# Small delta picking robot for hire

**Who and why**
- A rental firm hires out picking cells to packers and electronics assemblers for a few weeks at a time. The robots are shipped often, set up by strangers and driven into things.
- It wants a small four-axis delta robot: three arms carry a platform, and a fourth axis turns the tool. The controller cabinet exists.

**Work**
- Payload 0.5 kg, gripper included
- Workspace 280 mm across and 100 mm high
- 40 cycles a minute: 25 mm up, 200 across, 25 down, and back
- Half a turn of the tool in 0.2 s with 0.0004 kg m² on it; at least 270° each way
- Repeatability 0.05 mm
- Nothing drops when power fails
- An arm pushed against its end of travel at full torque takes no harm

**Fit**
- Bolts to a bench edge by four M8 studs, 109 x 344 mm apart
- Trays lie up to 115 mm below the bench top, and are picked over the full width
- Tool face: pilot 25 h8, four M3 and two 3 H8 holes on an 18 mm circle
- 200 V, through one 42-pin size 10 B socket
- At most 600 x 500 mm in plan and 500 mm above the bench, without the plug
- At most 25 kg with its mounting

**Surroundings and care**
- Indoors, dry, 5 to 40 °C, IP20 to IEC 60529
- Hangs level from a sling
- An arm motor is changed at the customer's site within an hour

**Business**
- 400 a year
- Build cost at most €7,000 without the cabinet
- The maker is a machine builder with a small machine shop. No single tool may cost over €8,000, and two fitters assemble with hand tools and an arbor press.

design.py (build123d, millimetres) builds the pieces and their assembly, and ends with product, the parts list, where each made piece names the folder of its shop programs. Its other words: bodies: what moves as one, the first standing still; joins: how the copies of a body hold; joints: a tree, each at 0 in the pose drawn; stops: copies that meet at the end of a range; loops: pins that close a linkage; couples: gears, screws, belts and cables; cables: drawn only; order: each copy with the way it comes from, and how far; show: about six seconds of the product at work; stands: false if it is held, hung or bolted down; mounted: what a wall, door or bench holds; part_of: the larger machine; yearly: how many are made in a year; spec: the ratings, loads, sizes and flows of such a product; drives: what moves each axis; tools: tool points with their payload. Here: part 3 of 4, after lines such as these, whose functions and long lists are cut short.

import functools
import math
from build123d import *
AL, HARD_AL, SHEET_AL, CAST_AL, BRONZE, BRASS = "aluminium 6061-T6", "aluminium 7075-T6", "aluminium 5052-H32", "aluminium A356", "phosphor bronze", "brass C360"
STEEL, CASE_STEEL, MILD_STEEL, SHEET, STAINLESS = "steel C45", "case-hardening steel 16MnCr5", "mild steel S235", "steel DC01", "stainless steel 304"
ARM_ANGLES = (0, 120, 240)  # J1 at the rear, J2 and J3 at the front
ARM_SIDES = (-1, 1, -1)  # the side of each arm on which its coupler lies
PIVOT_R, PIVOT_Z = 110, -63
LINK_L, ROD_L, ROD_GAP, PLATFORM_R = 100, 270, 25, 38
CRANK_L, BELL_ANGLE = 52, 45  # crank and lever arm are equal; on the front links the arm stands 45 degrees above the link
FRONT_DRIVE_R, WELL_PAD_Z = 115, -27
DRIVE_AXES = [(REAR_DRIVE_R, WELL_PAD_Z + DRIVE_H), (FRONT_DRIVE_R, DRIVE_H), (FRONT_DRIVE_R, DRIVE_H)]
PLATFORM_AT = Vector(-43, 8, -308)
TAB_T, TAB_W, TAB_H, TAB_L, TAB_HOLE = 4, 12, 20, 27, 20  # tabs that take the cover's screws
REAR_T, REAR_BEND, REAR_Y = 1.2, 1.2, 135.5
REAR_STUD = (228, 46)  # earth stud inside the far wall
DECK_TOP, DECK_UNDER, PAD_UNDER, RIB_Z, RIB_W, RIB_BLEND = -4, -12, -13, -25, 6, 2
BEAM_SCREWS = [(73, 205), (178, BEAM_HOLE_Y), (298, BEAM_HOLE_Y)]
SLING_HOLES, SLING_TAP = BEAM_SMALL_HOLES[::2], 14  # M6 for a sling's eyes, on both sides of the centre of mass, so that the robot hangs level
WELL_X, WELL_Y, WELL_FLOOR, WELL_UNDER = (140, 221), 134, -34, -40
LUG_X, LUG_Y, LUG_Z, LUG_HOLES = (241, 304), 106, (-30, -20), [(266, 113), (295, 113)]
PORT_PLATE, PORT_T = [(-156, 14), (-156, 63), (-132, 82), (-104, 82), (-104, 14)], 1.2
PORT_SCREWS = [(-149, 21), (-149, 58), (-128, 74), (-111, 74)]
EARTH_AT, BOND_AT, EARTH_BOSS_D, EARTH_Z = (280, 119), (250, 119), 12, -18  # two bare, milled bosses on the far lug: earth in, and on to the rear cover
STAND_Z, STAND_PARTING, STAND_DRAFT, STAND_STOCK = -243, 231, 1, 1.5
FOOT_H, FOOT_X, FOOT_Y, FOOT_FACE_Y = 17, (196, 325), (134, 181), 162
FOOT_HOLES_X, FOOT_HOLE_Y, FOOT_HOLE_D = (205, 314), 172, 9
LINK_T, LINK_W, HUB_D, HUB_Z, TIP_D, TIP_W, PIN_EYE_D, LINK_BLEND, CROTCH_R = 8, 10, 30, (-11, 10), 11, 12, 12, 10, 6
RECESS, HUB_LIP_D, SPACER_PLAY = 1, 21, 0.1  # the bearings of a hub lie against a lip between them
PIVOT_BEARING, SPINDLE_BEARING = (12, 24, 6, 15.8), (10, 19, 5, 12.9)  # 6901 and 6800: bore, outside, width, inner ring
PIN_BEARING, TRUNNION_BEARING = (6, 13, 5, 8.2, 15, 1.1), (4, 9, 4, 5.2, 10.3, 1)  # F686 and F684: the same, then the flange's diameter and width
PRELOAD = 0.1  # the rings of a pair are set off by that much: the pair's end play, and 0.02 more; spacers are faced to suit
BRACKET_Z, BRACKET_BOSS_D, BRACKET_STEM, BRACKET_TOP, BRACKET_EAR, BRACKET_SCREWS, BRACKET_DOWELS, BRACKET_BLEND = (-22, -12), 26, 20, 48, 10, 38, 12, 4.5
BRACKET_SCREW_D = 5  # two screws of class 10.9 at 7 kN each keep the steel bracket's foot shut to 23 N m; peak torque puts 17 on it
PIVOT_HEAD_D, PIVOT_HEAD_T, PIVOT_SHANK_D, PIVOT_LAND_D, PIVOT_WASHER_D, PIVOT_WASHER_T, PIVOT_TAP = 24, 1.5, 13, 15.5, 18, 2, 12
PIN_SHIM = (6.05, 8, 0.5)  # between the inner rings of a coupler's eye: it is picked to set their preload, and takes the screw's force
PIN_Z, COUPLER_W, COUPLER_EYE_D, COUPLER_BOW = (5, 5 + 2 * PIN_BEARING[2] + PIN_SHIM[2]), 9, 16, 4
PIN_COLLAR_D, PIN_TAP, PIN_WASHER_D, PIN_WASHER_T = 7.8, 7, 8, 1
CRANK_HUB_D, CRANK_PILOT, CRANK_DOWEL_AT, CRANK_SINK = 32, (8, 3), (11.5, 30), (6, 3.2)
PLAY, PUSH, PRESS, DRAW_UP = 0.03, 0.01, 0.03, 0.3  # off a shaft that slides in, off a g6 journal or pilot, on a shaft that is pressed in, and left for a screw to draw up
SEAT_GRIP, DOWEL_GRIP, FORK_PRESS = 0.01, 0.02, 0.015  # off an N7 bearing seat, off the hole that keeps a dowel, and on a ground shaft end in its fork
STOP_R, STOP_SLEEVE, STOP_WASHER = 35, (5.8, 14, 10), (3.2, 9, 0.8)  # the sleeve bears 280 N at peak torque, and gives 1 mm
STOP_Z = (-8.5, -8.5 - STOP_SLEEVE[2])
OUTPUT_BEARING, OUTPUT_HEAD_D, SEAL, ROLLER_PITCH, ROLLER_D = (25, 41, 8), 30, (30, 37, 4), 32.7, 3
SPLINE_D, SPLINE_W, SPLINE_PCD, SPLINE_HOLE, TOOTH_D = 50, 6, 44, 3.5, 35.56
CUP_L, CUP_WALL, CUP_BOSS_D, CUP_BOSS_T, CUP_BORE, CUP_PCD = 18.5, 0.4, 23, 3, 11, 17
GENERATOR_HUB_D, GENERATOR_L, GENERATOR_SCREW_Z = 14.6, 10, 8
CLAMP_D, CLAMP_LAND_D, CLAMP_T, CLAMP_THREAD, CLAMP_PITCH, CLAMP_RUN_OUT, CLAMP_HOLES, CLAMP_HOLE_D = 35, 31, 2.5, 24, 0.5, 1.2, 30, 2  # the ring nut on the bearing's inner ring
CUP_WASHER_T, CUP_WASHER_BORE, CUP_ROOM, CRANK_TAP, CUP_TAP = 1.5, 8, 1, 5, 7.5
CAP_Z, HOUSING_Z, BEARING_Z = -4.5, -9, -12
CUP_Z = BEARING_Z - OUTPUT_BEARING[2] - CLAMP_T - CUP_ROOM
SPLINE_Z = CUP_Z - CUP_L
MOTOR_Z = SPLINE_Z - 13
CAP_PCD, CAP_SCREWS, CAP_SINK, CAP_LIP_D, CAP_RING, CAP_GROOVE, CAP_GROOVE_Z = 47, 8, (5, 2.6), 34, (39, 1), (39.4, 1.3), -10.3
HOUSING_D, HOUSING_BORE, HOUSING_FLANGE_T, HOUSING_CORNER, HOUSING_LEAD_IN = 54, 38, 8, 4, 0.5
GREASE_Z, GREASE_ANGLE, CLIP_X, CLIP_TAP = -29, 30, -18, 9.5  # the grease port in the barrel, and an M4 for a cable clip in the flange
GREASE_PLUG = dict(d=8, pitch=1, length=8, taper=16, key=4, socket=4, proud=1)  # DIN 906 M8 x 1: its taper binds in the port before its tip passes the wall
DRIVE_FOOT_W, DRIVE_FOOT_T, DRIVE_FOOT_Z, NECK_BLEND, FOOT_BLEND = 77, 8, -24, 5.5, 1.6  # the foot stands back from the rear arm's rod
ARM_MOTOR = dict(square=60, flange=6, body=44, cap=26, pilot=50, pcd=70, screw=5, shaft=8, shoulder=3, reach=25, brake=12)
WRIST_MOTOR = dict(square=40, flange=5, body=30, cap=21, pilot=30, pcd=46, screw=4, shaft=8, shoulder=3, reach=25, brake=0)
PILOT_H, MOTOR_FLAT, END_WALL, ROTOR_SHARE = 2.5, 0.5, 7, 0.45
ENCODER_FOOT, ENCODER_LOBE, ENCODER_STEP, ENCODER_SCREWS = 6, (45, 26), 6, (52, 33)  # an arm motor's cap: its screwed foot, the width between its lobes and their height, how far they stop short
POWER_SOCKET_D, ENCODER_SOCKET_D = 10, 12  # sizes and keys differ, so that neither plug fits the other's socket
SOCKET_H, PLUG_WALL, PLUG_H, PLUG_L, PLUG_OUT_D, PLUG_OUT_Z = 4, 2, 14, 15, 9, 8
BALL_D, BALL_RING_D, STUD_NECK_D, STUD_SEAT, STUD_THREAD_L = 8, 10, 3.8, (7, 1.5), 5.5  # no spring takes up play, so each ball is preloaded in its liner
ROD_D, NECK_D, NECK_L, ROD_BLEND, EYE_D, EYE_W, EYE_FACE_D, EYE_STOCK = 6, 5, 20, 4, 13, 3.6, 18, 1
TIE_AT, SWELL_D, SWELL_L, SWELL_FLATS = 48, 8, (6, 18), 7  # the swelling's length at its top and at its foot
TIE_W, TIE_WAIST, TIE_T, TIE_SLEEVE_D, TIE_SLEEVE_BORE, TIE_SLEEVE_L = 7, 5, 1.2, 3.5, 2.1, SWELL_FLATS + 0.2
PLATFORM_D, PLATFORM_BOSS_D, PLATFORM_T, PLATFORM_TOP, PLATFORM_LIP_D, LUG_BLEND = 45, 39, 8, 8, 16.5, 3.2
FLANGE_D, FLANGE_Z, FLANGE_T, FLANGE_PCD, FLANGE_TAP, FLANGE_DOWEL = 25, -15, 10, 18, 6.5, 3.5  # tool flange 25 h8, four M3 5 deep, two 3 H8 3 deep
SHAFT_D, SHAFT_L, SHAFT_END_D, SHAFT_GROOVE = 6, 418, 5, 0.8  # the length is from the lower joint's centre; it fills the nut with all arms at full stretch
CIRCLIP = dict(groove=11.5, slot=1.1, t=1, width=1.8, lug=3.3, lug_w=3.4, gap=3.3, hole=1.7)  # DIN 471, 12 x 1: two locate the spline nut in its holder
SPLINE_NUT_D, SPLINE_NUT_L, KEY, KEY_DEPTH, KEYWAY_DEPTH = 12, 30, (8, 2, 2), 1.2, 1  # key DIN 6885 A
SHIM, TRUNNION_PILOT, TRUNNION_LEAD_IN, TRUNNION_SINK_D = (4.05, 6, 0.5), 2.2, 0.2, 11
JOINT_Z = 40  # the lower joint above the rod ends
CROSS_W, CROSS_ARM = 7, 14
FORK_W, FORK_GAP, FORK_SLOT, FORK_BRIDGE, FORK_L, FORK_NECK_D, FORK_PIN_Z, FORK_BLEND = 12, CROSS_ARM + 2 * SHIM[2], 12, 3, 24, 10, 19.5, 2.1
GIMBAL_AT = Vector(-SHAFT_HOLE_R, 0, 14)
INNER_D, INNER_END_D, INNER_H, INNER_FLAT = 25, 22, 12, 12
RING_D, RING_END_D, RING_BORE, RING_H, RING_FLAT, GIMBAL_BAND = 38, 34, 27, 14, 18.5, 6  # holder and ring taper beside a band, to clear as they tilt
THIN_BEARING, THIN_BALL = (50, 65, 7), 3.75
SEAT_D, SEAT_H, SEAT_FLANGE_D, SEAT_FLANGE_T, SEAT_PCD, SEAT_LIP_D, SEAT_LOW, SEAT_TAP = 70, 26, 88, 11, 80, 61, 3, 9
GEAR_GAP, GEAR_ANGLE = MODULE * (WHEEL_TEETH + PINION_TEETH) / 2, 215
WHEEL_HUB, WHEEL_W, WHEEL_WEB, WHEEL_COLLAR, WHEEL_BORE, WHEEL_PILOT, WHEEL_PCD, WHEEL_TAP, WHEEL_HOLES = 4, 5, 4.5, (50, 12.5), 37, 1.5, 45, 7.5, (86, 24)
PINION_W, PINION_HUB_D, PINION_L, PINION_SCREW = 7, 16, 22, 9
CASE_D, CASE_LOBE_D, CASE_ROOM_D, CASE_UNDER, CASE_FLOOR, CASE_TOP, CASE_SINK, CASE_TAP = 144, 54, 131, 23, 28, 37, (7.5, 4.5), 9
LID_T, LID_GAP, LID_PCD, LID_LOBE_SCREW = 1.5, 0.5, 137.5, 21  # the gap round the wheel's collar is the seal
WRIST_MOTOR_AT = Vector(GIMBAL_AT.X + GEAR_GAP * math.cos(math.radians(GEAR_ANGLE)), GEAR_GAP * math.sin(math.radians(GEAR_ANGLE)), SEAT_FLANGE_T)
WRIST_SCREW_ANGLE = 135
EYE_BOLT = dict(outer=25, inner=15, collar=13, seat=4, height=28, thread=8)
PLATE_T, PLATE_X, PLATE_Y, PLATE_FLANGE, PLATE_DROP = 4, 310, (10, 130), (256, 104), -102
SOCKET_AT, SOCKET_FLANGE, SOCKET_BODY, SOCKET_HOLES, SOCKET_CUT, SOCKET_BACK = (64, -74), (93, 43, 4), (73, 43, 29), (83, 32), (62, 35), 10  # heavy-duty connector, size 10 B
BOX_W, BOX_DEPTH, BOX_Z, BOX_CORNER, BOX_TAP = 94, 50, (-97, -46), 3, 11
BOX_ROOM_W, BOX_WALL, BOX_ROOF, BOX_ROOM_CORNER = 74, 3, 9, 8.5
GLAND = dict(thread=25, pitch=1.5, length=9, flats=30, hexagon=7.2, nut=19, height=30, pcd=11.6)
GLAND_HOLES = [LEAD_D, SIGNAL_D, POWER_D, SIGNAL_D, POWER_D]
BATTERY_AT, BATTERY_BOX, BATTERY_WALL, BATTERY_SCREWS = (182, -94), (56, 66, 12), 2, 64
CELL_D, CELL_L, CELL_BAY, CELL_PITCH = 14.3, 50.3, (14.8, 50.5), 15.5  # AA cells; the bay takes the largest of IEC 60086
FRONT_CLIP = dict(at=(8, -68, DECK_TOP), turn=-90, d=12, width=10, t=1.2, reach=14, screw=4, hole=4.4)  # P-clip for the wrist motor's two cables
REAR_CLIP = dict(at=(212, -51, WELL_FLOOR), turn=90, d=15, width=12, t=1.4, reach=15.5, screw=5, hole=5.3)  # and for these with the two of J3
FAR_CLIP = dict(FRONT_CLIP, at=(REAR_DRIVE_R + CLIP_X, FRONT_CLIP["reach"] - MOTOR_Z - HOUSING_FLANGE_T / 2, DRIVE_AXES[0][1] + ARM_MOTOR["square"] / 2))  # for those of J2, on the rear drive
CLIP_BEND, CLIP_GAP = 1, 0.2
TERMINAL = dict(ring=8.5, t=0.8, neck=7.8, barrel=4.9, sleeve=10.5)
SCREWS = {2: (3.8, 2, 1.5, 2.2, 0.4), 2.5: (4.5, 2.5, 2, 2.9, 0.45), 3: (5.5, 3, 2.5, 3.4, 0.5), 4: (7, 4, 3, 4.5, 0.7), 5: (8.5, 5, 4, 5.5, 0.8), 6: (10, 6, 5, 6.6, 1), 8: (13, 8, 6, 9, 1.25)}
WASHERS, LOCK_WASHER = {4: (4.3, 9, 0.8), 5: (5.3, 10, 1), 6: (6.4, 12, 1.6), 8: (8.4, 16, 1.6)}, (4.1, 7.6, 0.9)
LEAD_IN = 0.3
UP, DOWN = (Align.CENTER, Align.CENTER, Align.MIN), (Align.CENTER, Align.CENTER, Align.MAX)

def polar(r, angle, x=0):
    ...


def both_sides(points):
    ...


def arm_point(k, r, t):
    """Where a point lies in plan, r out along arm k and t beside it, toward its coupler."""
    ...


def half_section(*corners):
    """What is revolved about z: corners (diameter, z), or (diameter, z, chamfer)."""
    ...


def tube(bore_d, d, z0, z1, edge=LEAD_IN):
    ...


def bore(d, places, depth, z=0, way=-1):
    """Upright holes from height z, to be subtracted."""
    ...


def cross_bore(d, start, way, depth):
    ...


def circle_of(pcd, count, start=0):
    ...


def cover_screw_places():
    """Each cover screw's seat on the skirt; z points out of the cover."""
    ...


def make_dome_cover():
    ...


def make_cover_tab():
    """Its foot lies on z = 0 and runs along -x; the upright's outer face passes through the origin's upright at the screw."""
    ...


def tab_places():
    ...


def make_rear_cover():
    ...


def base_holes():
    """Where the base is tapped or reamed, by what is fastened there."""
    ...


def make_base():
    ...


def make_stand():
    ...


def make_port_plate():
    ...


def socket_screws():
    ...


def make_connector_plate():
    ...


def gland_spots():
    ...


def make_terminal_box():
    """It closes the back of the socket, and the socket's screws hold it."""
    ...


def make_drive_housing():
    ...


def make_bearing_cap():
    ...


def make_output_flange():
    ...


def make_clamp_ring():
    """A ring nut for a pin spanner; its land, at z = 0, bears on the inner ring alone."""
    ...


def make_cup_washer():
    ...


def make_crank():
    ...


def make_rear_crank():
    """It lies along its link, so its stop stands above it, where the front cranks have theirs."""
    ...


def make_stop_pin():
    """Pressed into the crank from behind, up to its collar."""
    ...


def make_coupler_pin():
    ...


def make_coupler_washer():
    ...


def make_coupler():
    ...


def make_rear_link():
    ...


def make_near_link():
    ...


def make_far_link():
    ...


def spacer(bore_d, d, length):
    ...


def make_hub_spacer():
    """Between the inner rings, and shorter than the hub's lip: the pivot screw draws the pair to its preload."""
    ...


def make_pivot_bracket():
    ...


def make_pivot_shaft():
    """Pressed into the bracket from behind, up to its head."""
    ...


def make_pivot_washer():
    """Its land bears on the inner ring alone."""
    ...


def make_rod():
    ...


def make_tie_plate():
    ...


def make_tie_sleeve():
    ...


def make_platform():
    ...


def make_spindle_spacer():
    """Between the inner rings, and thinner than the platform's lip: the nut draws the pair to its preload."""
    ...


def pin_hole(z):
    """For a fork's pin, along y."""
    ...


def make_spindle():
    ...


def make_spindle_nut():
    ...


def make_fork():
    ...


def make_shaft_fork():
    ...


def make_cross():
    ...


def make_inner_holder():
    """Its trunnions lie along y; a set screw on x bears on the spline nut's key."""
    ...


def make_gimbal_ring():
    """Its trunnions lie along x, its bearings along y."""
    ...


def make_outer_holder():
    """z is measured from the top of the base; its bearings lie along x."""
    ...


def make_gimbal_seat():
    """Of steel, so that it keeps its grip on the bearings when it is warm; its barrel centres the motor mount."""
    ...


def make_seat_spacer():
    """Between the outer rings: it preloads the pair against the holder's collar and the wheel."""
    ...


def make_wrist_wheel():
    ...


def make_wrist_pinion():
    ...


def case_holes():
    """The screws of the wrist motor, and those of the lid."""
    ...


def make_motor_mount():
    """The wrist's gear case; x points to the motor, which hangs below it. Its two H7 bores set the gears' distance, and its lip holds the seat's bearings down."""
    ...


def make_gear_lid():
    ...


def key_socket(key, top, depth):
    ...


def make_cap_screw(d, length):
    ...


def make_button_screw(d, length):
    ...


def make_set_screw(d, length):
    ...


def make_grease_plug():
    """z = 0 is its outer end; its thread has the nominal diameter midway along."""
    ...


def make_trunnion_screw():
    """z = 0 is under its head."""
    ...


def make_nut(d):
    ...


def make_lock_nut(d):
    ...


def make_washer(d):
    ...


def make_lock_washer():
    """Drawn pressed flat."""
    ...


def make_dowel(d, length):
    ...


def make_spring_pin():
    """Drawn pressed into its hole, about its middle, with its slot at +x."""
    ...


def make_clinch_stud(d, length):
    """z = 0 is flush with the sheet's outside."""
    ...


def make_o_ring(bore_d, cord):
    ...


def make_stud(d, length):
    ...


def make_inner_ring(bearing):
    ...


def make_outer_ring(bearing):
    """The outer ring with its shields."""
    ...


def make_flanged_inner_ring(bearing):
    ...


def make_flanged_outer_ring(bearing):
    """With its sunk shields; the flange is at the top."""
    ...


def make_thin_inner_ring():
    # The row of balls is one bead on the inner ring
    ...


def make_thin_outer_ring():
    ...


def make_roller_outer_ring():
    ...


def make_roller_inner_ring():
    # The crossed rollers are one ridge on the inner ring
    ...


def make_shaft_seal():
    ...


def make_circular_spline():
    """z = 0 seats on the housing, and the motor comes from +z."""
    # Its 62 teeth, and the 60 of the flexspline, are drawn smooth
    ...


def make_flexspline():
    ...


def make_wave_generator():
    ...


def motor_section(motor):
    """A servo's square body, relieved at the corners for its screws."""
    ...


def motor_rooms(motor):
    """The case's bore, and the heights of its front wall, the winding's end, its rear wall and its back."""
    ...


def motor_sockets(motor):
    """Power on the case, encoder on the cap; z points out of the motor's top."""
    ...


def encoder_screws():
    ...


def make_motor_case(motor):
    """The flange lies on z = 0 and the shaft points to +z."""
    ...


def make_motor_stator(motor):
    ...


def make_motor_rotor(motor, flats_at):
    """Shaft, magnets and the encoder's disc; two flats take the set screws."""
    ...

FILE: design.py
def make_motor_brake(motor):
    """Magnet body and coil, armature plate, and friction disc."""
    room, _, end, rear, _ = motor_rooms(motor)
    hole = motor["shaft"] + 5.4
    with BuildPart() as brake:
        revolve(half_section((hole + 6, rear), (room, rear), (room, end - 5), (room - 6, end - 5), (room - 6, end - 4.6), (room - 1, end - 4.6), (room - 1, end - 2.5), (room - 8, end - 2.5), (room - 8, end - 0.5),
                             (hole, end - 0.5), (hole, end - 2.5), (hole + 6, end - 2.5)), Axis.Z)
    return brake.part


def make_motor_cap(motor):
    room, _, _, _, back = motor_rooms(motor)
    with BuildPart() as cap:
        extrude(Plane.XY.offset(back) * motor_section(motor), -motor["cap"])
        if motor is ARM_MOTOR:
            with BuildSketch(Plane.XY.offset(back - ENCODER_FOOT)):
                with GridLocations(ENCODER_LOBE[0] + motor["square"], ENCODER_LOBE[1] + motor["square"], 2, 2):
                    RectangleRounded(motor["square"], motor["square"], 2)
            extrude(amount=-motor["cap"], mode=Mode.SUBTRACT)
            with Locations((0, 0, back - motor["cap"])), GridLocations(room + 3 + motor["square"], 0, 2, 1):
                Box(motor["square"], motor["square"], ENCODER_STEP, align=UP, mode=Mode.SUBTRACT)
            add(bore(SCREWS[3][3], encoder_screws(), ENCODER_FOOT, back), mode=Mode.SUBTRACT)
        chamfer(cap.faces().sort_by(Axis.Z)[0].edges(), 0.8)
        add(bore(room, [(0, 0)], motor["cap"] - 2.5, back), mode=Mode.SUBTRACT)
        with Locations(motor_sockets(motor)[1]):
            Cylinder(ENCODER_SOCKET_D / 2, SOCKET_H, align=UP)
    return cap.part


def make_encoder_board(motor):
    room, _, _, _, back = motor_rooms(motor)
    with BuildPart() as board:
        with Locations((0, 0, back - 10)):
            Cylinder(room / 2, 1.6, align=DOWN)
        with Locations((room / 6, 0, back - 10)):
            Box(6, 5, 2.4, align=UP)  # the reading head
        with Locations((0, 0, back - 11.6)), GridLocations(room / 2.5, 0, 2, 1):
            Box(8, 8, 1.2, align=DOWN)
    return board.part


def make_plug(socket_d):
    """An angled plug; its cable leaves along x."""
    d = socket_d + 2 * PLUG_WALL
    with BuildPart() as plug:
        revolve(half_section((socket_d, 0), (d, 0, 0.5), (d, PLUG_H, 1.5), (0, PLUG_H), (0, SOCKET_H), (socket_d, SOCKET_H)), Axis.Z)
        with BuildSketch(Plane.YZ.offset(socket_d / 2)):
            with Locations((0, PLUG_OUT_Z)):
                Circle(PLUG_OUT_D / 2)
        extrude(amount=PLUG_L - socket_d / 2)
    return plug.part


def make_ball_ring():
    """The lined ring of a ball joint, as the rod's eye has closed it on the ball."""
    with BuildPart() as ring:
        revolve(tube(STUD_NECK_D, BALL_RING_D, -EYE_W / 2, EYE_W / 2, 0.2), Axis.Z)
        Sphere(BALL_D / 2, mode=Mode.SUBTRACT)
    return ring.part


def make_ball_stud():
    """The ball lies at the origin, the thread toward -z."""
    face = -(ROD_GAP - TIP_W) / 2
    with BuildPart() as stud:
        Sphere(BALL_D / 2)
        split(bisect_by=Plane.XY.offset(0.42 * BALL_D), keep=Keep.BOTTOM)
        revolve(half_section((0, face - STUD_THREAD_L), (3, face - STUD_THREAD_L, LEAD_IN), (3, face), (STUD_SEAT[0], face), (STUD_SEAT[0], face + STUD_SEAT[1], 0.4), (STUD_NECK_D, face + STUD_SEAT[1]), (STUD_NECK_D, 0), (0, 0)), Axis.Z)
        add(key_socket(2.5, BALL_D / 2, 3), mode=Mode.SUBTRACT)
    return stud.part


def make_spline_shaft():
    """Ball spline shaft, from the centre of the lower joint; its maker grinds the end for the fork and drills it for the pin."""
    start, end_d = FORK_SLOT + 1, SHAFT_END_D + FORK_PRESS
    with BuildPart() as shaft:
        revolve(half_section((0, start), (end_d, start, LEAD_IN), (end_d, FORK_L), (SHAFT_D, FORK_L), (SHAFT_D, SHAFT_L, 0.5), (0, SHAFT_L)), Axis.Z)
        add(bore(2 * SHAFT_GROOVE, circle_of(SHAFT_D, 2), SHAFT_L - FORK_L - 5, SHAFT_L), mode=Mode.SUBTRACT)
        add(pin_hole(FORK_PIN_Z), mode=Mode.SUBTRACT)
    return shaft.part


def circlip_places():
    """On the spline nut, the two faces of the inner holder; z points away from it."""
    return [turn * Pos(0, 0, INNER_H / 2) for turn in (Rot(0, 180, 0), Pos())]


def make_spline_nut():
    # Its two rows of balls are ridges
    with BuildPart() as nut:
        revolve(tube(SHAFT_D + 0.08, SPLINE_NUT_D - PUSH, -SPLINE_NUT_L / 2, SPLINE_NUT_L / 2, 0.5), Axis.Z)
        with PolarLocations(SHAFT_D / 2, 2, 90):
            Cylinder(SHAFT_GROOVE - 0.04, SPLINE_NUT_L - 6)
        with BuildSketch(Plane.YZ.offset(SPLINE_NUT_D / 2)):
            SlotOverall(*KEY[:2], rotation=90)
        extrude(amount=-KEY_DEPTH, mode=Mode.SUBTRACT)
        with Locations(*circlip_places()), Locations((0, 0, CIRCLIP["t"] - CIRCLIP["slot"])):
            add(spacer(CIRCLIP["groove"], 2 * SPLINE_NUT_D, CIRCLIP["slot"]), mode=Mode.SUBTRACT)
    return nut.part


def make_key():
    with BuildPart() as key:
        with BuildSketch():
            SlotOverall(*KEY[:2])
        extrude(amount=KEY[2])
        chamfer(key.edges().filter_by(Plane.XY), 0.2)
    return key.part


def make_circlip():
    """Drawn sprung into its groove, with its gap at -y."""
    inner, across = CIRCLIP["groove"] / 2, (CIRCLIP["gap"] + CIRCLIP["lug_w"]) / 2
    outer = inner + CIRCLIP["lug"]
    with BuildPart() as ring:
        with BuildSketch():
            with Locations((0, 0.2 * CIRCLIP["width"])):
                Circle(inner + 0.8 * CIRCLIP["width"])
            Rectangle(CIRCLIP["gap"] + 2 * CIRCLIP["lug_w"], outer, align=(Align.CENTER, Align.MAX))
            Circle(outer, mode=Mode.INTERSECT)
            Circle(inner, mode=Mode.SUBTRACT)
            Rectangle(CIRCLIP["gap"], 2 * outer, align=(Align.CENTER, Align.MAX), mode=Mode.SUBTRACT)
            with Locations(*[(side * across, -math.sqrt((outer - CIRCLIP["hole"]) ** 2 - across**2)) for side in (1, -1)]):
                Circle(CIRCLIP["hole"] / 2, mode=Mode.SUBTRACT)
        extrude(amount=CIRCLIP["t"])
    return ring.part


def make_eye_bolt():
    """The ring lies in the xz plane."""
    outer, inner = EYE_BOLT["outer"], EYE_BOLT["inner"]
    with BuildPart() as bolt:
        revolve(half_section((0, -EYE_BOLT["thread"]), (6, -EYE_BOLT["thread"], 0.6), (6, 0), (EYE_BOLT["collar"], 0), (EYE_BOLT["collar"], EYE_BOLT["seat"] - 1), (EYE_BOLT["collar"] - 5, EYE_BOLT["seat"] + 1.5), (0, EYE_BOLT["seat"] + 1.5)), Axis.Z)
        with Locations((0, 0, EYE_BOLT["height"] - outer / 2)):
            Torus((outer + inner) / 4, (outer - inner) / 4, rotation=(90, 0, 0))
    return bolt.part


def make_socket():
    """Bulkhead housing with its insert; z points out of the plate."""
    # It is drawn without the levers that lock the cabinet's plug
    with BuildPart() as socket:
        with BuildSketch():
            RectangleRounded(*SOCKET_FLANGE[:2], 4)
            with GridLocations(*SOCKET_HOLES, 2, 2):
                Circle(SCREWS[4][3] / 2, mode=Mode.SUBTRACT)
        extrude(amount=SOCKET_FLANGE[2])
        with BuildSketch():
            RectangleRounded(*SOCKET_BODY[:2], 5)
        extrude(amount=SOCKET_BODY[2])
        with BuildSketch():
            RectangleRounded(SOCKET_CUT[0] - 1, SOCKET_CUT[1] - 1, 2)
        extrude(amount=-PLATE_T - SOCKET_BACK)
        with BuildSketch(Plane.XY.offset(SOCKET_BODY[2])):
            RectangleRounded(SOCKET_BODY[0] - 8, SOCKET_BODY[1] - 8, 3)
            with GridLocations(5, 5, 11, 4):  # 42 contacts and two earth pins
                Circle(0.8, mode=Mode.SUBTRACT)
        extrude(amount=-12, mode=Mode.SUBTRACT)
    return socket.part

def make_gland():
    """Body, dome nut and the insert that grips five cables; z = 0 lies on the box."""
    d, flats_d, hexagon, nut, height = GLAND["thread"], GLAND["flats"], GLAND["hexagon"], GLAND["nut"], GLAND["height"]
    with BuildPart() as gland:
        revolve(half_section((0, -GLAND["length"]), (d, -GLAND["length"], 0.7), (d, 0), (flats_d - 1, 0), (flats_d - 1, height, 4), (0, height)), Axis.Z)
        add([key_socket(flats_d, hexagon, hexagon - 1), key_socket(flats_d, nut, nut - hexagon - 1)])
        for hole, at in zip(GLAND_HOLES, circle_of(GLAND["pcd"], len(GLAND_HOLES))):
            with Locations(at):
                Hole(hole / 2)
    return gland.part


def cell_places():
    return [Pos(-CELL_L / 2, (k - 1.5) * CELL_PITCH, BATTERY_WALL + CELL_D / 2) * Rot(0, 90, 0) if k % 2 else Pos(CELL_L / 2, (k - 1.5) * CELL_PITCH, BATTERY_WALL + CELL_D / 2) * Rot(0, -90, 0) for k in range(4)]


def make_battery_holder():
    with BuildPart() as holder:
        Box(*BATTERY_BOX, align=UP)
        with BuildSketch():
            SlotCenterToCenter(BATTERY_SCREWS, 8)
            with GridLocations(BATTERY_SCREWS, 0, 2, 1):
                Circle(SCREWS[3][3] / 2, mode=Mode.SUBTRACT)
        extrude(amount=BATTERY_WALL)
        with Locations(*cell_places()), Locations((0, 0, CELL_L / 2)):
            Cylinder(CELL_BAY[0] / 2, CELL_BAY[1], mode=Mode.SUBTRACT)
    return holder.part


def make_cable_clip(clip):
    """The cables run along y, and the legs lie toward +x."""
    t, end = clip["t"], clip["reach"] + clip["width"] / 2
    ring, bend, centre, upper = (clip["d"] + t) / 2, CLIP_BEND + t / 2, clip["d"] / 2 + t, 1.5 * t + CLIP_GAP
    fall = math.degrees(math.asin((centre - upper - bend) / (ring + bend)))
    knee = polar(ring + bend, fall)[0]
    with BuildPart() as band:
        with BuildLine(Plane.XZ) as path:
            Line((end, t / 2), (0, t / 2))
            CenterArc((0, centre), ring, -90, -270 - fall)
            CenterArc((knee, upper + bend), bend, 180 - fall, 90 + fall)
            Line((knee, upper), (end, upper))
        with BuildSketch(Plane((end, 0, t / 2), x_dir=(0, 1, 0), z_dir=(-1, 0, 0))):
            Rectangle(clip["width"], t)
        sweep(path=path.line)
        with Locations((clip["reach"], 0)):
            Cylinder(clip["hole"] / 2, 10, mode=Mode.SUBTRACT)
        fillet(band.edges().filter_by(Axis.Z).group_by(Axis.X)[-1], 0.4 * clip["width"])
    return band.part


def make_cell():
    with BuildPart() as cell:
        revolve(half_section((0, 0), (CELL_D, 0, 0.4), (CELL_D, CELL_L - 1.2, 0.4), (5.1, CELL_L - 1.2), (5.1, CELL_L), (0, CELL_L)), Axis.Z)
    return cell.part


def make_earth_terminal():
    with BuildPart() as terminal:
        with BuildSketch():
            Circle(TERMINAL["ring"] / 2)
            Rectangle(TERMINAL["neck"] + 1, 3.4, align=(Align.MIN, Align.CENTER))
            Circle(WASHERS[4][0] / 2, mode=Mode.SUBTRACT)
        extrude(amount=TERMINAL["t"])
        add(cross_bore(TERMINAL["barrel"], (TERMINAL["neck"], 0, TERMINAL["barrel"] / 2 + 0.1), (1, 0, 0), TERMINAL["sleeve"]))
    return terminal.part



DECK = Pos(0, 0, -PLATFORM_AT.Z - FLANGE_Z)
ARMS, FLIP = range(3), Rot(180, 0, 0)
OUTWARD = [Vector(*polar(1, angle)) for angle in ARM_ANGLES]
ACROSS = [Vector(*arm_point(k, 0, 1)) for k in ARMS]  # along each pivot, toward the coupler


def link_angle(k, platform):
    """How far below level drive link k stands when the platform is there."""
    p = Vector(platform).rotate(Axis.Z, -ARM_ANGLES[k])
    out, down = p.X + PLATFORM_R - PIVOT_R, PIVOT_Z - p.Z
    span = math.hypot(out, down)
    return math.degrees(math.atan2(down, out) - math.acos((span**2 + LINK_L**2 + p.Y**2 - ROD_L**2) / (2 * LINK_L * span)))


def frame(origin, z, x):
    """A place with that z, and its x as near to the given one as can be."""
    z = Vector(z).normalized()
    return Plane(origin, x_dir=Vector(x) - z * Vector(x).dot(z), z_dir=z).location


def way(place, direction=(0, 0, 1)):
    return (place * Pos(*direction)).position - place.position


def axis_frame(k, r, z):
    return DECK * frame((*arm_point(k, r, 0), z), ACROSS[k], OUTWARD[k] * -ARM_SIDES[k])


def around(places, pcd, count, start=0, z=0, turn=Pos()):
    return [place * Pos(x, y, z) * turn for place in places for x, y in circle_of(pcd, count, start)]


def on_deck(points, z=0, turn=Pos()):
    return [DECK * Pos(x, y, z) * turn for x, y in points]


def preloaded(places, way):
    """The same places, with the second ring of each pair set off by the preload."""
    return [place * Pos(0, 0, way * PRELOAD * (i % 2)) for i, place in enumerate(places)]


def coupler_place(k):
    upper, lower = PINS[2 * k].position, PINS[2 * k + 1].position
    along = upper - lower
    return frame((upper + lower) / 2, ACROSS[k], along if ACROSS[k].cross(along).dot(OUTWARD[k]) > 0 else -along)


LINK_ANGLES = [link_angle(k, PLATFORM_AT) for k in ARMS]
LEVER_TURNS = [Rot(0, 0, 90 + ARM_SIDES[k] * (90 - (BELL_ANGLE if k else 0) + LINK_ANGLES[k])) for k in ARMS]
PIVOTS, DRIVES = [axis_frame(k, PIVOT_R, PIVOT_Z) for k in ARMS], [axis_frame(k, *DRIVE_AXES[k]) for k in ARMS]
LINKS, CRANKS = [PIVOTS[k] * Rot(0, 0, ARM_SIDES[k] * LINK_ANGLES[k]) for k in ARMS], [DRIVES[k] * LEVER_TURNS[k] for k in ARMS]
PINS = [place * Pos(CRANK_L, 0) for k in ARMS for place in (CRANKS[k], PIVOTS[k] * LEVER_TURNS[k])]
COUPLERS = [coupler_place(k) for k in ARMS]
PIVOT_BEARINGS = [place * Pos(0, 0, z) for place in PIVOTS for z in (HUB_Z[0] + RECESS, HUB_Z[1] - PIVOT_BEARING[2])]
PIN_BEARINGS = [place * Pos(0, 0, sum(PIN_Z) / 2) * turn * Pos(0, 0, PIN_SHIM[2] / 2) for place in PINS for turn in (FLIP, Pos())]
STOPS = [CRANKS[k] * Pos(polar(STOP_R, 0 if k else BELL_ANGLE)) for k in ARMS]
ARM_MOTORS, REDUCERS = [place * Pos(0, 0, MOTOR_Z) for place in DRIVES], [place * Pos(0, 0, SPLINE_Z) * FLIP for place in DRIVES]
MOTOR_BACK = motor_rooms(ARM_MOTOR)[-1]
OUTPUT_BEARINGS = [place * Pos(0, 0, BEARING_Z - OUTPUT_BEARING[2]) for place in DRIVES]

PLATFORM = DECK * Pos(PLATFORM_AT)
ELBOWS = [(LINKS[k] * Pos(-ARM_SIDES[k] * LINK_L, 0)).position for k in ARMS]
ROD_SIDES = [(k, ACROSS[k] * side) for k in ARMS for side in (1, -1)]
ROD_ENDS = [(ELBOWS[k] + side * ROD_GAP / 2, PLATFORM.position + OUTWARD[k] * PLATFORM_R + side * ROD_GAP / 2) for k, side in ROD_SIDES]
RODS = [frame((top + low) / 2, top - low, ACROSS[k]) for (k, _), (top, low) in zip(ROD_SIDES, ROD_ENDS)]
EYES = [place * Pos(0, 0, end * ROD_L / 2) * Rot(0, side * 90, 0) for place, side in zip(RODS, (1, -1) * 3) for end in (1, -1)]
STUDS = [frame(end, side, (0, 0, 1)) for (_, side), ends in zip(ROD_SIDES, ROD_ENDS) for end in ends]
TIES = [frame((ROD_ENDS[2 * k][0] + ROD_ENDS[2 * k + 1][0]) / 2 - way(RODS[2 * k]) * down, way(RODS[2 * k], (0, 1, 0)) * -ARM_SIDES[k], ACROSS[k]) for k in ARMS for down in (TIE_AT, ROD_L - TIE_AT)]
TIE_PINS = [place * Pos(side * ROD_GAP / 2, 0) for place in TIES for side in (1, -1)]

SEAT, SPINDLE = DECK * Pos(GIMBAL_AT.X, 0) * Rot(0, 0, GEAR_ANGLE), PLATFORM * Rot(0, 0, GEAR_ANGLE)
GIMBAL, JOINT = (DECK * Pos(GIMBAL_AT)).position, (PLATFORM * Pos(0, 0, JOINT_Z)).position
OUTER_AXIS, SHAFT_AXIS = way(SEAT, (1, 0, 0)), (GIMBAL - JOINT).normalized()
INNER_AXIS = SHAFT_AXIS.cross(OUTER_AXIS).normalized()
RING, CROSS = [frame(centre, OUTER_AXIS.cross(INNER_AXIS), OUTER_AXIS) for centre in (GIMBAL, JOINT)]
INNER, SHAFT = frame(GIMBAL, SHAFT_AXIS, OUTER_AXIS), frame(JOINT, SHAFT_AXIS, INNER_AXIS)
FORKS = [SPINDLE * Pos(0, 0, JOINT_Z) * Rot(0, 180, 0), SHAFT]  # the two joints are in phase, so the flange turns as evenly as the wheel
TRUNNION_PAIRS = [(GIMBAL, INNER_AXIS, INNER_FLAT), (GIMBAL, OUTER_AXIS, RING_FLAT), (JOINT, OUTER_AXIS, CROSS_ARM / 2), (JOINT, INNER_AXIS, CROSS_ARM / 2)]
TRUNNIONS = [frame(centre + axis * side * (reach + SHIM[2]), axis * side, SHAFT_AXIS) for centre, axis, reach in TRUNNION_PAIRS for side in (1, -1)]
KEY_SEAT = INNER * Pos(SPLINE_NUT_D / 2 - KEY_DEPTH, 0) * Rot(0, 90, 0)
SEAT_BEARINGS = [SEAT * Pos(0, 0, z) for z in (SEAT_LOW, SEAT_H - THIN_BEARING[2])]
SPINDLE_BEARINGS = [PLATFORM * Pos(0, 0, z) for z in (RECESS - PLATFORM_T / 2, PLATFORM_TOP - SPINDLE_BEARING[2])]
MOUNT = DECK * Pos(WRIST_MOTOR_AT)
WRIST_CASE, WRIST_ROTOR = MOUNT * Rot(0, 0, 180), MOUNT * Rot(0, 0, GEAR_ANGLE)
PINION = WRIST_ROTOR * Pos(0, 0, WRIST_MOTOR["shoulder"])

SLING_EYES = [DECK * Pos(x, y) * Rot(0, 0, math.degrees(math.atan2(y, x - (SLING_HOLES[0][0] + SLING_HOLES[1][0]) / 2))) for x, y in both_sides(SLING_HOLES)]  # each ring is turned inward, toward the hook
SOCKET = DECK * frame((PLATE_X, *SOCKET_AT), (1, 0, 0), (0, 1, 0))
SOCKET_SCREWS = [DECK * frame((PLATE_X, y, z), (1, 0, 0), (0, 1, 0)) for y, z in socket_screws()]
GLANDS = [place * Rot(0, 0, turn) for place, turn in zip(on_deck(gland_spots(), BOX_Z[1]), (0, -90))]
BATTERY, COVER_STUD = DECK * Pos(*BATTERY_AT, WELL_FLOOR), DECK * frame((REAR_STUD[0], REAR_Y, REAR_STUD[1]), (0, -1, 0), (0, 0, -1))
EARTHS = [DECK * Pos(*EARTH_AT, EARTH_Z), DECK * Pos(*BOND_AT, EARTH_Z) * Rot(0, 0, 180), COVER_STUD * Pos(0, 0, REAR_T)]
CLIPS = [DECK * Pos(*clip["at"]) * Rot(0, 0, clip["turn"]) for clip in (FRONT_CLIP, FAR_CLIP, REAR_CLIP)]
CLIP_SCREWS = [place * Pos(clip["reach"], 0, 2 * clip["t"] + CLIP_GAP) for place, clip in zip(CLIPS, (FRONT_CLIP, FAR_CLIP, REAR_CLIP))]
FEET = both_sides([(x, FOOT_HOLE_Y) for x in FOOT_HOLES_X])
HOLES = base_holes()
PLUG_WAYS = [(1, 0, 0), (1, 0, 0), (1, -1, 0), (1, -0.6, 0), (1, 1, 0), (1, 0.6, 0), (1, 0, 1.2), (-1, 0, 1.2)]  # where each cable leaves: power, then encoder, of J1 to J4
PLUGS = [frame(socket.position, way(socket), out) for socket, out in zip([place * socket for place, motor in zip([*ARM_MOTORS, WRIST_CASE], [ARM_MOTOR] * 3 + [WRIST_MOTOR]) for socket in motor_sockets(motor)], PLUG_WAYS)]

if __name__ == "__main__":
    stand, base, dome_cover, rear_cover, cover_tab = make_stand(), make_base(), make_dome_cover(), make_rear_cover(), make_cover_tab()
    port_plate, eye_bolt, connector_plate, terminal_box = make_port_plate(), make_eye_bolt(), make_connector_plate(), make_terminal_box()
    drive_housing, bearing_cap, output_flange, clamp_ring, grease_plug = make_drive_housing(), make_bearing_cap(), make_output_flange(), make_clamp_ring(), make_grease_plug()
    crank, rear_crank, stop_pin, stop_sleeve, stop_washer = make_crank(), make_rear_crank(), make_stop_pin(), spacer(*STOP_SLEEVE), spacer(*STOP_WASHER)
    cup_washer, coupler_washer, tie_nut = make_cup_washer(), make_coupler_washer(), make_lock_nut(2)
    coupler, coupler_pin, rear_link, far_link, near_link = make_coupler(), make_coupler_pin(), make_rear_link(), make_far_link(), make_near_link()
    hub_spacer, pivot_bracket, pivot_shaft, pivot_washer = make_hub_spacer(), make_pivot_bracket(), make_pivot_shaft(), make_pivot_washer()
    rod, tie_plate, tie_sleeve, ball_ring, ball_stud = make_rod(), make_tie_plate(), make_tie_sleeve(), make_ball_ring(), make_ball_stud()
    platform, spindle, spindle_spacer, spindle_nut, fork, shaft_fork, cross = make_platform(), make_spindle(), make_spindle_spacer(), make_spindle_nut(), make_fork(), make_shaft_fork(), make_cross()
    inner_holder, gimbal_ring, outer_holder, gimbal_seat, seat_spacer = make_inner_holder(), make_gimbal_ring(), make_outer_holder(), make_gimbal_seat(), make_seat_spacer()
    wrist_wheel, wrist_pinion, motor_mount, gear_lid = make_wrist_wheel(), make_wrist_pinion(), make_motor_mount(), make_gear_lid()
    roller_outer, roller_inner, shaft_seal, thin_outer, thin_inner = make_roller_outer_ring(), make_roller_inner_ring(), make_shaft_seal(), make_thin_outer_ring(), make_thin_inner_ring()
    circular_spline, flexspline, wave_generator, cap_ring, cell = make_circular_spline(), make_flexspline(), make_wave_generator(), make_o_ring(*CAP_RING), make_cell()
    trunnion_screw, shim, coupler_shim, fork_pin, circlip = make_trunnion_screw(), spacer(*SHIM), spacer(*PIN_SHIM), make_spring_pin(), make_circlip()
    motor_plug, encoder_plug, gland, small_clip, terminal, lock_washer = make_plug(POWER_SOCKET_D), make_plug(ENCODER_SOCKET_D), make_gland(), make_cable_clip(FRONT_CLIP), make_earth_terminal(), make_lock_washer()
    arm_case, arm_stator, arm_brake, arm_encoder, arm_cap = [make(ARM_MOTOR) for make in (make_motor_case, make_motor_stator, make_motor_brake, make_encoder_board, make_motor_cap)]
    arm_rotor = make_motor_rotor(ARM_MOTOR, SPLINE_Z - MOTOR_Z - GENERATOR_SCREW_Z)
    stud = make_stud(8, 40)
    assembly = Compound(children=[
        DECK * stand,  # Stand-1
        DECK * base,  # Base-1
        DECK * dome_cover,  # Dome cover-1
        DECK * rear_cover,  # Rear cover-1
        *[DECK * place * cover_tab for place in tab_places()],  # Cover tab
        *[place * make_cap_screw(4, 10) for place in on_deck(HOLES["tabs"], TAB_T)],  # Tab screw
        *[DECK * place * make_button_screw(4, 8) for place in cover_screw_places()],  # Cover screw
        *[place * make_washer(4) for place in on_deck(HOLES["rear cover"], REAR_T)],  # Rear cover washer
        *[place * make_cap_screw(4, 10) for place in on_deck(HOLES["rear cover"], REAR_T + WASHERS[4][2])],  # Rear cover screw
        *[place * make_washer(6) for place in on_deck(both_sides(BEAM_SCREWS))],  # Base washer
        *[place * make_cap_screw(6, 55) for place in on_deck(both_sides(BEAM_SCREWS), WASHERS[6][2])],  # Base screw
        *[place * stud for place in on_deck(FEET, STAND_Z + FOOT_H + 11)],  # Foot stud
        *[place * make_washer(8) for place in on_deck(FEET, STAND_Z + FOOT_H)],  # Foot washer
        *[place * make_nut(8) for place in on_deck(FEET, STAND_Z + FOOT_H + WASHERS[8][2])],  # Foot nut
        DECK * Pos(0, 0, DECK_UNDER - PORT_T) * port_plate,  # Port plate-1
        *[place * make_button_screw(3, 6) for place in on_deck(PORT_SCREWS, DECK_UNDER - PORT_T, FLIP)],  # Port screw
        *[place * eye_bolt for place in SLING_EYES],  # Eye bolt
        *[place * drive_housing for place in DRIVES],  # Drive housing
        *[place * make_cap_screw(4, 16) for place in on_deck(HOLES["rear drive"], WELL_PAD_Z + DRIVE_FOOT_T) + on_deck(HOLES["front drives"], DRIVE_FOOT_T)],  # Drive screw
        *[place * make_dowel(4, 14) for place in on_deck(HOLES["rear dowels"], WELL_PAD_Z + DRIVE_FOOT_T, FLIP) + on_deck(HOLES["front dowels"], DRIVE_FOOT_T, FLIP)],  # Drive dowel
        *[place * roller_outer for place in OUTPUT_BEARINGS],  # Output bearing outer ring
        *[place * roller_inner for place in OUTPUT_BEARINGS],  # Output bearing inner ring
        *[place * bearing_cap for place in DRIVES],  # Bearing cap
        *[place * Pos(0, 0, CAP_Z - LEAD_IN - SEAL[2]) * shaft_seal for place in DRIVES],  # Shaft seal
        *[place * Pos(0, 0, CAP_GROOVE_Z) * cap_ring for place in DRIVES],  # Cap O-ring
        *[place * Rot(0, 0, GREASE_ANGLE) * Pos(HOUSING_D / 2 + GREASE_PLUG["proud"], 0, GREASE_Z) * Rot(0, 90, 0) * grease_plug for place in DRIVES],  # Grease plug
        *[place * make_cap_screw(2.5, 8) for place in around(DRIVES, CAP_PCD, CAP_SCREWS, 180 / CAP_SCREWS, CAP_Z - CAP_SINK[1])],  # Cap screw
        *[place * output_flange for place in CRANKS],  # Output flange
        *[place * Pos(0, 0, BEARING_Z - OUTPUT_BEARING[2]) * FLIP * clamp_ring for place in CRANKS],  # Clamp ring
        *[place * Pos(0, 0, SPLINE_Z) * FLIP * flexspline for place in CRANKS],  # Flexspline
        *[place * Pos(0, 0, CUP_Z - CUP_BOSS_T - CUP_WASHER_T) * cup_washer for place in CRANKS],  # Cup washer
        *[place * make_cap_screw(3, 10) for place in around(CRANKS, CUP_PCD, 6, 0, CUP_Z - CUP_BOSS_T - CUP_WASHER_T, FLIP)],  # Cup screw
        *[place * circular_spline for place in REDUCERS],  # Circular spline
        *[place * make_cap_screw(3, 12) for place in around(REDUCERS, SPLINE_PCD, 6, 0, SPLINE_W)],  # Spline screw
        *[place * wave_generator for place in REDUCERS],  # Wave generator
        *[place * Rot(0, 0, angle) * Pos(ARM_MOTOR["shaft"] / 2 - MOTOR_FLAT + 4, 0, GENERATOR_SCREW_Z) * Rot(0, 90, 0) * make_set_screw(3, 4) for place in REDUCERS for angle in (0, -90)],  # Generator screw
        *[place * arm_case for place in ARM_MOTORS],  # Arm motor case
        *[place * arm_stator for place in ARM_MOTORS],  # Arm motor stator
        *[place * arm_rotor for place in ARM_MOTORS],  # Arm motor rotor
        *[place * arm_brake for place in ARM_MOTORS],  # Arm motor brake
        *[place * arm_encoder for place in ARM_MOTORS],  # Arm motor encoder
        *[place * arm_cap for place in ARM_MOTORS],  # Arm motor cap
        *[place * Pos(x, y, MOTOR_BACK - ENCODER_FOOT) * FLIP * make_cap_screw(3, 10) for place in ARM_MOTORS for x, y in encoder_screws()],  # Encoder cap screw
        *[place * make_cap_screw(5, 14) for place in around(ARM_MOTORS, ARM_MOTOR["pcd"], 4, 45, -ARM_MOTOR["flange"], FLIP)],  # Arm motor screw
        CRANKS[0] * rear_crank,  # Rear crank-1
        *[place * crank for place in CRANKS[1:]],  # Crank
        *[place * Pos(*polar(*CRANK_DOWEL_AT), -LINK_T / 2 - 3) * make_dowel(3, 8) for place in CRANKS],  # Crank dowel
        *[place * make_cap_screw(3, 8) for place in around(CRANKS, CUP_PCD, 6, 0, LINK_T / 2 - CRANK_SINK[1])],  # Crank screw
        *[place * stop_pin for place in STOPS],  # Stop pin
        *[place * Pos(0, 0, STOP_Z[1]) * stop_sleeve for place in STOPS],  # Stop sleeve
        *[place * Pos(0, 0, STOP_Z[1]) * FLIP * stop_washer for place in STOPS],  # Stop washer
        *[place * Pos(0, 0, STOP_Z[1] - STOP_WASHER[2]) * FLIP * make_button_screw(3, 6) for place in STOPS],  # Stop screw
        *[place * coupler_pin for place in PINS],  # Coupler pin
        *[place * coupler for place in COUPLERS],  # Coupler
        *[place * make_flanged_outer_ring(PIN_BEARING) for place in preloaded(PIN_BEARINGS, 1)],  # Coupler bearing outer ring
        *[place * make_flanged_inner_ring(PIN_BEARING) for place in PIN_BEARINGS],  # Coupler bearing inner ring
        *[place * Pos(0, 0, PIN_Z[0] + PIN_BEARING[2]) * coupler_shim for place in PINS],  # Coupler shim
        *[place * Pos(0, 0, PIN_Z[1]) * coupler_washer for place in PINS],  # Coupler washer
        *[place * Pos(0, 0, PIN_Z[1] + PIN_WASHER_T) * make_button_screw(3, 6) for place in PINS],  # Coupler screw
        LINKS[0] * rear_link,  # Rear link-1
        LINKS[1] * far_link,  # Far link-1
        LINKS[2] * near_link,  # Near link-1
        *[place * make_outer_ring(PIVOT_BEARING) for place in PIVOT_BEARINGS],  # Pivot bearing outer ring
        *[place * make_inner_ring(PIVOT_BEARING) for place in preloaded(PIVOT_BEARINGS, -1)],  # Pivot bearing inner ring
        *[place * Pos(0, 0, HUB_Z[0] + RECESS + PIVOT_BEARING[2]) * hub_spacer for place in PIVOTS],  # Hub spacer
        *[place * pivot_bracket for place in PIVOTS],  # Pivot bracket
        *[place * pivot_shaft for place in PIVOTS],  # Pivot shaft
        *[place * Pos(0, 0, HUB_Z[1] - PRELOAD) * pivot_washer for place in PIVOTS],  # Pivot washer
        *[place * Pos(0, 0, HUB_Z[1] - PRELOAD + PIVOT_WASHER_T) * make_button_screw(4, 10) for place in PIVOTS],  # Pivot screw
        *[place * make_dowel(3, 12) for place in on_deck(HOLES["pivot dowels"], PAD_UNDER - 6)],  # Bracket dowel
        *[place * make_cap_screw(BRACKET_SCREW_D, 20) for place in on_deck(HOLES["pivots"], PAD_UNDER - BRACKET_EAR, FLIP)],  # Bracket screw
        *[place * rod for place in RODS],  # Rod
        *[place * ball_ring for place in EYES],  # Ball joint ring
        *[place * ball_stud for place in STUDS],  # Ball joint stud
        *[place * turn * Pos(0, 0, TIE_SLEEVE_L / 2) * tie_plate for place in TIES for turn in (Pos(), FLIP)],  # Tie plate
        *[place * tie_sleeve for place in TIE_PINS],  # Tie sleeve
        *[place * Pos(0, 0, TIE_SLEEVE_L / 2 + TIE_T) * make_cap_screw(2, 12) for place in TIE_PINS],  # Tie screw
        *[place * FLIP * Pos(0, 0, TIE_SLEEVE_L / 2 + TIE_T) * tie_nut for place in TIE_PINS],  # Tie nut
        PLATFORM * platform,  # Platform-1
        *[place * make_outer_ring(SPINDLE_BEARING) for place in SPINDLE_BEARINGS],  # Spindle bearing outer ring
        *[place * make_inner_ring(SPINDLE_BEARING) for place in preloaded(SPINDLE_BEARINGS, -1)],  # Spindle bearing inner ring
        SPINDLE_BEARINGS[0] * Pos(0, 0, SPINDLE_BEARING[2]) * spindle_spacer,  # Spindle spacer-1
        SPINDLE * spindle,  # Spindle-1
        SPINDLE * Pos(0, 0, PLATFORM_TOP - PRELOAD) * spindle_nut,  # Spindle nut-1
        FORKS[0] * fork,  # Fork-1
        FORKS[1] * shaft_fork,  # Shaft fork-1
        *[place * Pos(0, 0, FORK_PIN_Z) * Rot(-90, 0, 0) * fork_pin for place in FORKS],  # Fork pin
        CROSS * cross,  # Cross-1
        *[place * Pos(0, 0, -SHIM[2]) * shim for place in TRUNNIONS],  # Trunnion shim
        *[place * make_flanged_outer_ring(TRUNNION_BEARING) for place in TRUNNIONS],  # Trunnion bearing outer ring
        *[place * make_flanged_inner_ring(TRUNNION_BEARING) for place in TRUNNIONS],  # Trunnion bearing inner ring
        *[place * Pos(0, 0, TRUNNION_BEARING[2]) * trunnion_screw for place in TRUNNIONS],  # Trunnion screw
        SHAFT * make_spline_shaft(),  # Spline shaft-1
        INNER * make_spline_nut(),  # Spline nut-1
        KEY_SEAT * make_key(),  # Spline nut key-1
        *[INNER * place * circlip for place in circlip_places()],  # Spline nut circlip
        INNER * inner_holder,  # Inner holder-1
        KEY_SEAT * Pos(0, 0, KEY[2] + 5) * make_set_screw(4, 5),  # Spline nut screw-1
        RING * gimbal_ring,  # Gimbal ring-1
        SEAT * outer_holder,  # Outer holder-1
        SEAT * gimbal_seat,  # Gimbal seat-1
        *[place * make_dowel(4, 14) for place in on_deck(HOLES["seat dowels"], -6)],  # Seat dowel
        *[place * thin_outer for place in preloaded(SEAT_BEARINGS, 1)],  # Seat bearing outer ring
        *[place * thin_inner for place in SEAT_BEARINGS],  # Seat bearing inner ring
        SEAT_BEARINGS[0] * Pos(0, 0, THIN_BEARING[2]) * seat_spacer,  # Seat spacer-1
        SEAT * Pos(0, 0, SEAT_H) * wrist_wheel,  # Wrist wheel-1
        *[place * make_cap_screw(2, 10) for place in around([SEAT], WHEEL_PCD, 4, 45, SEAT_H + WHEEL_WEB)],  # Wheel screw
        PINION * wrist_pinion,  # Wrist pinion-1
        PINION * Pos(WRIST_MOTOR["shaft"] / 2 - MOTOR_FLAT + 4, 0, PINION_SCREW) * Rot(0, 90, 0) * make_set_screw(4, 4),  # Pinion screw-1
        SEAT * motor_mount,  # Motor mount-1
        *[place * make_cap_screw(4, 30) for place in on_deck(HOLES["seat"], CASE_FLOOR - CASE_SINK[1])],  # Mount screw
        SEAT * Pos(0, 0, CASE_TOP) * gear_lid,  # Gear lid-1
        *[SEAT * Pos(x, y, CASE_TOP + LID_T) * make_button_screw(3, 8) for x, y in case_holes()[1]],  # Lid screw
        WRIST_CASE * make_motor_case(WRIST_MOTOR),  # Wrist motor case-1
        WRIST_CASE * make_motor_stator(WRIST_MOTOR),  # Wrist motor stator-1
        WRIST_ROTOR * make_motor_rotor(WRIST_MOTOR, WRIST_MOTOR["shoulder"] + PINION_SCREW),  # Wrist motor rotor-1
        WRIST_CASE * make_encoder_board(WRIST_MOTOR),  # Wrist motor encoder-1

        WRIST_CASE * make_motor_cap(WRIST_MOTOR),  # Wrist motor cap-1
        *[place * make_cap_screw(4, 12) for place in around([MOUNT], WRIST_MOTOR["pcd"], 2, WRIST_SCREW_ANGLE, -WRIST_MOTOR["flange"], FLIP)],  # Wrist motor screw
        *[place * motor_plug for place in PLUGS[::2]],  # Motor plug
        *[place * encoder_plug for place in PLUGS[1::2]],  # Encoder plug
        DECK * connector_plate,  # Connector plate-1
        *[place * make_cap_screw(4, 10) for place in on_deck(LUG_HOLES, LUG_Z[0] - PLATE_T, FLIP)],  # Plate screw
        SOCKET * make_socket(),  # Socket-1
        *[place * Pos(0, 0, SOCKET_FLANGE[2]) * make_cap_screw(4, 16) for place in SOCKET_SCREWS],  # Socket screw
        DECK * terminal_box,  # Terminal box-1
        *[place * gland for place in GLANDS],  # Cable gland
        BATTERY * make_battery_holder(),  # Battery holder-1
        *[place * make_cap_screw(3, 8) for place in on_deck(HOLES["battery"], WELL_FLOOR + BATTERY_WALL)],  # Battery screw
        *[BATTERY * place * cell for place in cell_places()],  # Cell
        *[place * small_clip for place in CLIPS[:2]],  # Front clip
        *[place * make_washer(4) for place in CLIP_SCREWS[:2]],  # Front clip washer
        *[place * Pos(0, 0, WASHERS[4][2]) * make_cap_screw(4, 10) for place in CLIP_SCREWS[:2]],  # Front clip screw
        CLIPS[2] * make_cable_clip(REAR_CLIP),  # Rear clip-1
        CLIP_SCREWS[2] * make_washer(5),  # Rear clip washer-1
        CLIP_SCREWS[2] * Pos(0, 0, WASHERS[5][2]) * make_cap_screw(5, 10),  # Rear clip screw-1
        *[place * terminal for place in EARTHS],  # Earth terminal
        *[place * Pos(0, 0, TERMINAL["t"]) * lock_washer for place in EARTHS],  # Earth washer
        *[place * Pos(0, 0, TERMINAL["t"] + LOCK_WASHER[2]) * make_cap_screw(4, 10) for place in EARTHS[:2]],  # Earth screw
        COVER_STUD * make_clinch_stud(4, 10),  # Earth stud-1
        EARTHS[2] * Pos(0, 0, TERMINAL["t"] + LOCK_WASHER[2]) * make_nut(4),  # Earth nut-1
    ])


def xyz(v):
    return [round(c, 4) for c in (v.position if isinstance(v, Location) else Vector(v))]


def one(name, k=0):
    return f"{name}-{k + 1}"


def some(name, count, k=0):
    """The copies of set k, where the piece comes in sets of count."""
    return [one(name, count * k + i) for i in range(count)]


def made(folder, material, finish, **more):
    return {"folder": folder, "material": material, "finish": finish, **more}


def unit(name, material, finish, grams, **more):
    return {"bought": name, "material": material, "finish": finish, "grams": grams, **more}


def thread(male, d, start, end, pitch=None):
    return {"male": male, "d": d, "pitch": pitch or SCREWS[d][4], "from": xyz(start), "to": xyz(end)}


def put(copies, direction=None, travel=60, **more):
    return {"put": [copies] if isinstance(copies, str) else copies, **({"from": xyz(direction), "travel": travel} if direction is not None else {}), **more}


def group(name, *steps):
    return {"group": name, "steps": list(steps)}


def rings(name, k):
    return [one(f"{name} outer ring", k), one(f"{name} inner ring", k)]


def hinge(name, on, moves, at, axis, **more):
    return {"name": name, "type": "hinge", "on": on, "moves": moves, "at": xyz(at), "axis": xyz(axis), **more}


def loop(a, b, at, axis=None):
    return {"between": [a, b], "at": xyz(at), **({"axis": xyz(axis)} if axis is not None else {"type": "ball"})}


YELLOW = "#f5d312"
ARM_SERVO = "flat AC servo motor 60 square, shaft 8 x 25, 200 V, 100 W, 0.32 N m, 6000 rpm, with shaft seal, 24 V brake and absolute encoder"
WRIST_SERVO = "AC servo motor 40 square, shaft 8 x 25, 200 V, 50 W, 0.16 N m, with shaft seal and absolute encoder"
REDUCER, ROLLER, THIN = "strain wave reducer, cup component set 14, 30 to 1, 4 N m, bore 8", "crossed roller bearing 25 x 41 x 8, split outer ring, 3.83 kN", "ball bearing 6810-2RZ with non-contact seals, 50 x 65 x 7"
PIN_UNIT, TRUNNION_UNIT = "flanged ball bearing F686-ZZ, 6 x 13 x 5, 440 N static", "flanged ball bearing F684-ZZ, 4 x 9 x 4, 225 N static"
BALL_JOINT = "preloaded ball joint with M3 stud, lined ring 10 x 3.6, 35 degrees of swing, no play and at most 0.05 N m of drag when pressed in"
BALL_SPLINE = "preloaded ball spline 6 x 405, gothic grooves, long keyed nut 12 x 30 with two ring grooves, 3.2 N m dynamic, 6.5 N m static, one end ground to 5 and cross-drilled"
LINK_NAMES, CRANK_NAMES = ["Rear link-1", "Far link-1", "Near link-1"], ["Rear crank-1", "Crank-1", "Crank-2"]
MOTOR_PARTS, STOP_PARTS = ["case", "stator", "rotor", "brake", "encoder", "cap"], ["pin", "sleeve", "washer", "screw"]
ABOVE, BELOW, BEHIND, AWAY = Vector(0, 0, 1), Vector(0, 0, -1), Vector(1, 0, 0), Vector(0, 1, 0)

# The screws of the reducers, cranks and wheel are of class 12.9, and all screws, studs and nuts that move go in with threadlocker
FASTENERS = {"Tab screw": "ISO4762 M4x10", "Cover screw": "ISO7380 M4x8", "Rear cover washer": "ISO7089 M4", "Rear cover screw": "ISO4762 M4x10", "Base washer": "ISO7089 M6", "Base screw": "ISO4762 M6x55",
             "Foot washer": "ISO7089 M8", "Foot nut": "ISO4032 M8", "Port screw": "ISO7380 M3x6", "Drive screw": "ISO4762 M4x16", "Drive dowel": "ISO2338 4x14",
             "Cap screw": "ISO4762 M2.5x8", "Cup screw": "ISO4762 M3x10", "Spline screw": "ISO4762 M3x12", "Generator screw": "ISO4026 M3x4", "Arm motor screw": "ISO4762 M5x14", "Crank dowel": "ISO2338 3x8",
             "Crank screw": "ISO4762 M3x8", "Coupler screw": "ISO7380 M3x6", "Pivot screw": "ISO7380 M4x10", "Bracket dowel": "ISO2338 3x12", "Bracket screw": "ISO4762 M5x20",
             "Tie screw": "ISO4762 M2x12", "Tie nut": "ISO10511 M2", "Stop screw": "ISO7380 M3x6", "Spline nut screw": "ISO4026 M4x5", "Cap O-ring": "ORING 39x1", "Lid screw": "ISO7380 M3x8",
             "Seat dowel": "ISO2338 4x14", "Wheel screw": "ISO4762 M2x10", "Pinion screw": "ISO4026 M4x4", "Mount screw": "ISO4762 M4x30", "Wrist motor screw": "ISO4762 M4x12", "Plate screw": "ISO4762 M4x10",
             "Socket screw": "ISO4762 M4x16", "Battery screw": "ISO4762 M3x8", "Front clip washer": "ISO7089 M4", "Front clip screw": "ISO4762 M4x10", "Rear clip washer": "ISO7089 M5",
             "Rear clip screw": "ISO4762 M5x10", "Earth screw": "ISO4762 M4x10", "Earth stud": "STUD M4x10", "Earth nut": "ISO4032 M4", "Encoder cap screw": "ISO4762 M3x10", "Cell": "CELL AA"}
PLATED = ("Base screw", "Rear cover screw", "Cover screw", "Tie screw", "Coupler screw", "Pivot screw", "Bracket screw", "Port screw", "Earth screw", "Earth stud", "Earth nut", "Socket screw")
BEARINGS = {"Pivot bearing": 6901, "Spindle bearing": 6800}

PIECES = {
    "Stand": made("stand", CAST_AL, f"{YELLOW} paint"),
    "Base": made("base", CAST_AL, f"{YELLOW} paint"),
    "Dome cover": made("dome_cover", "ABS", f"{YELLOW} plastic"),
    "Rear cover": made("rear_cover", SHEET, f"{YELLOW} paint"),
    "Cover tab": made("cover_tab", MILD_STEEL, "zinc steel"),
    "Port plate": made("port_plate", SHEET, "grey paint"),
    "Connector plate": made("connector_plate", MILD_STEEL, f"{YELLOW} paint"),
    "Terminal box": made("terminal_box", AL, "aluminium", threads=[thread(False, GLAND["thread"], (*at, BOX_Z[1]), (*at, BOX_Z[1] - BOX_ROOF), GLAND["pitch"]) for at in gland_spots()]),
    "Drive housing": made("drive_housing", AL, "aluminium"),
    "Bearing cap": made("bearing_cap", AL, "aluminium"),
    "Output flange": made("output_flange", STEEL, "bright steel", threads=[thread(True, CLAMP_THREAD, (0, 0, CUP_Z), (0, 0, BEARING_Z - OUTPUT_BEARING[2]), CLAMP_PITCH)]),
    "Clamp ring": made("clamp_ring", STEEL, "bright steel", threads=[thread(False, CLAMP_THREAD, (0, 0, 0), (0, 0, CLAMP_T), CLAMP_PITCH)]),
    "Cup washer": made("cup_washer", STAINLESS, "stainless steel"),
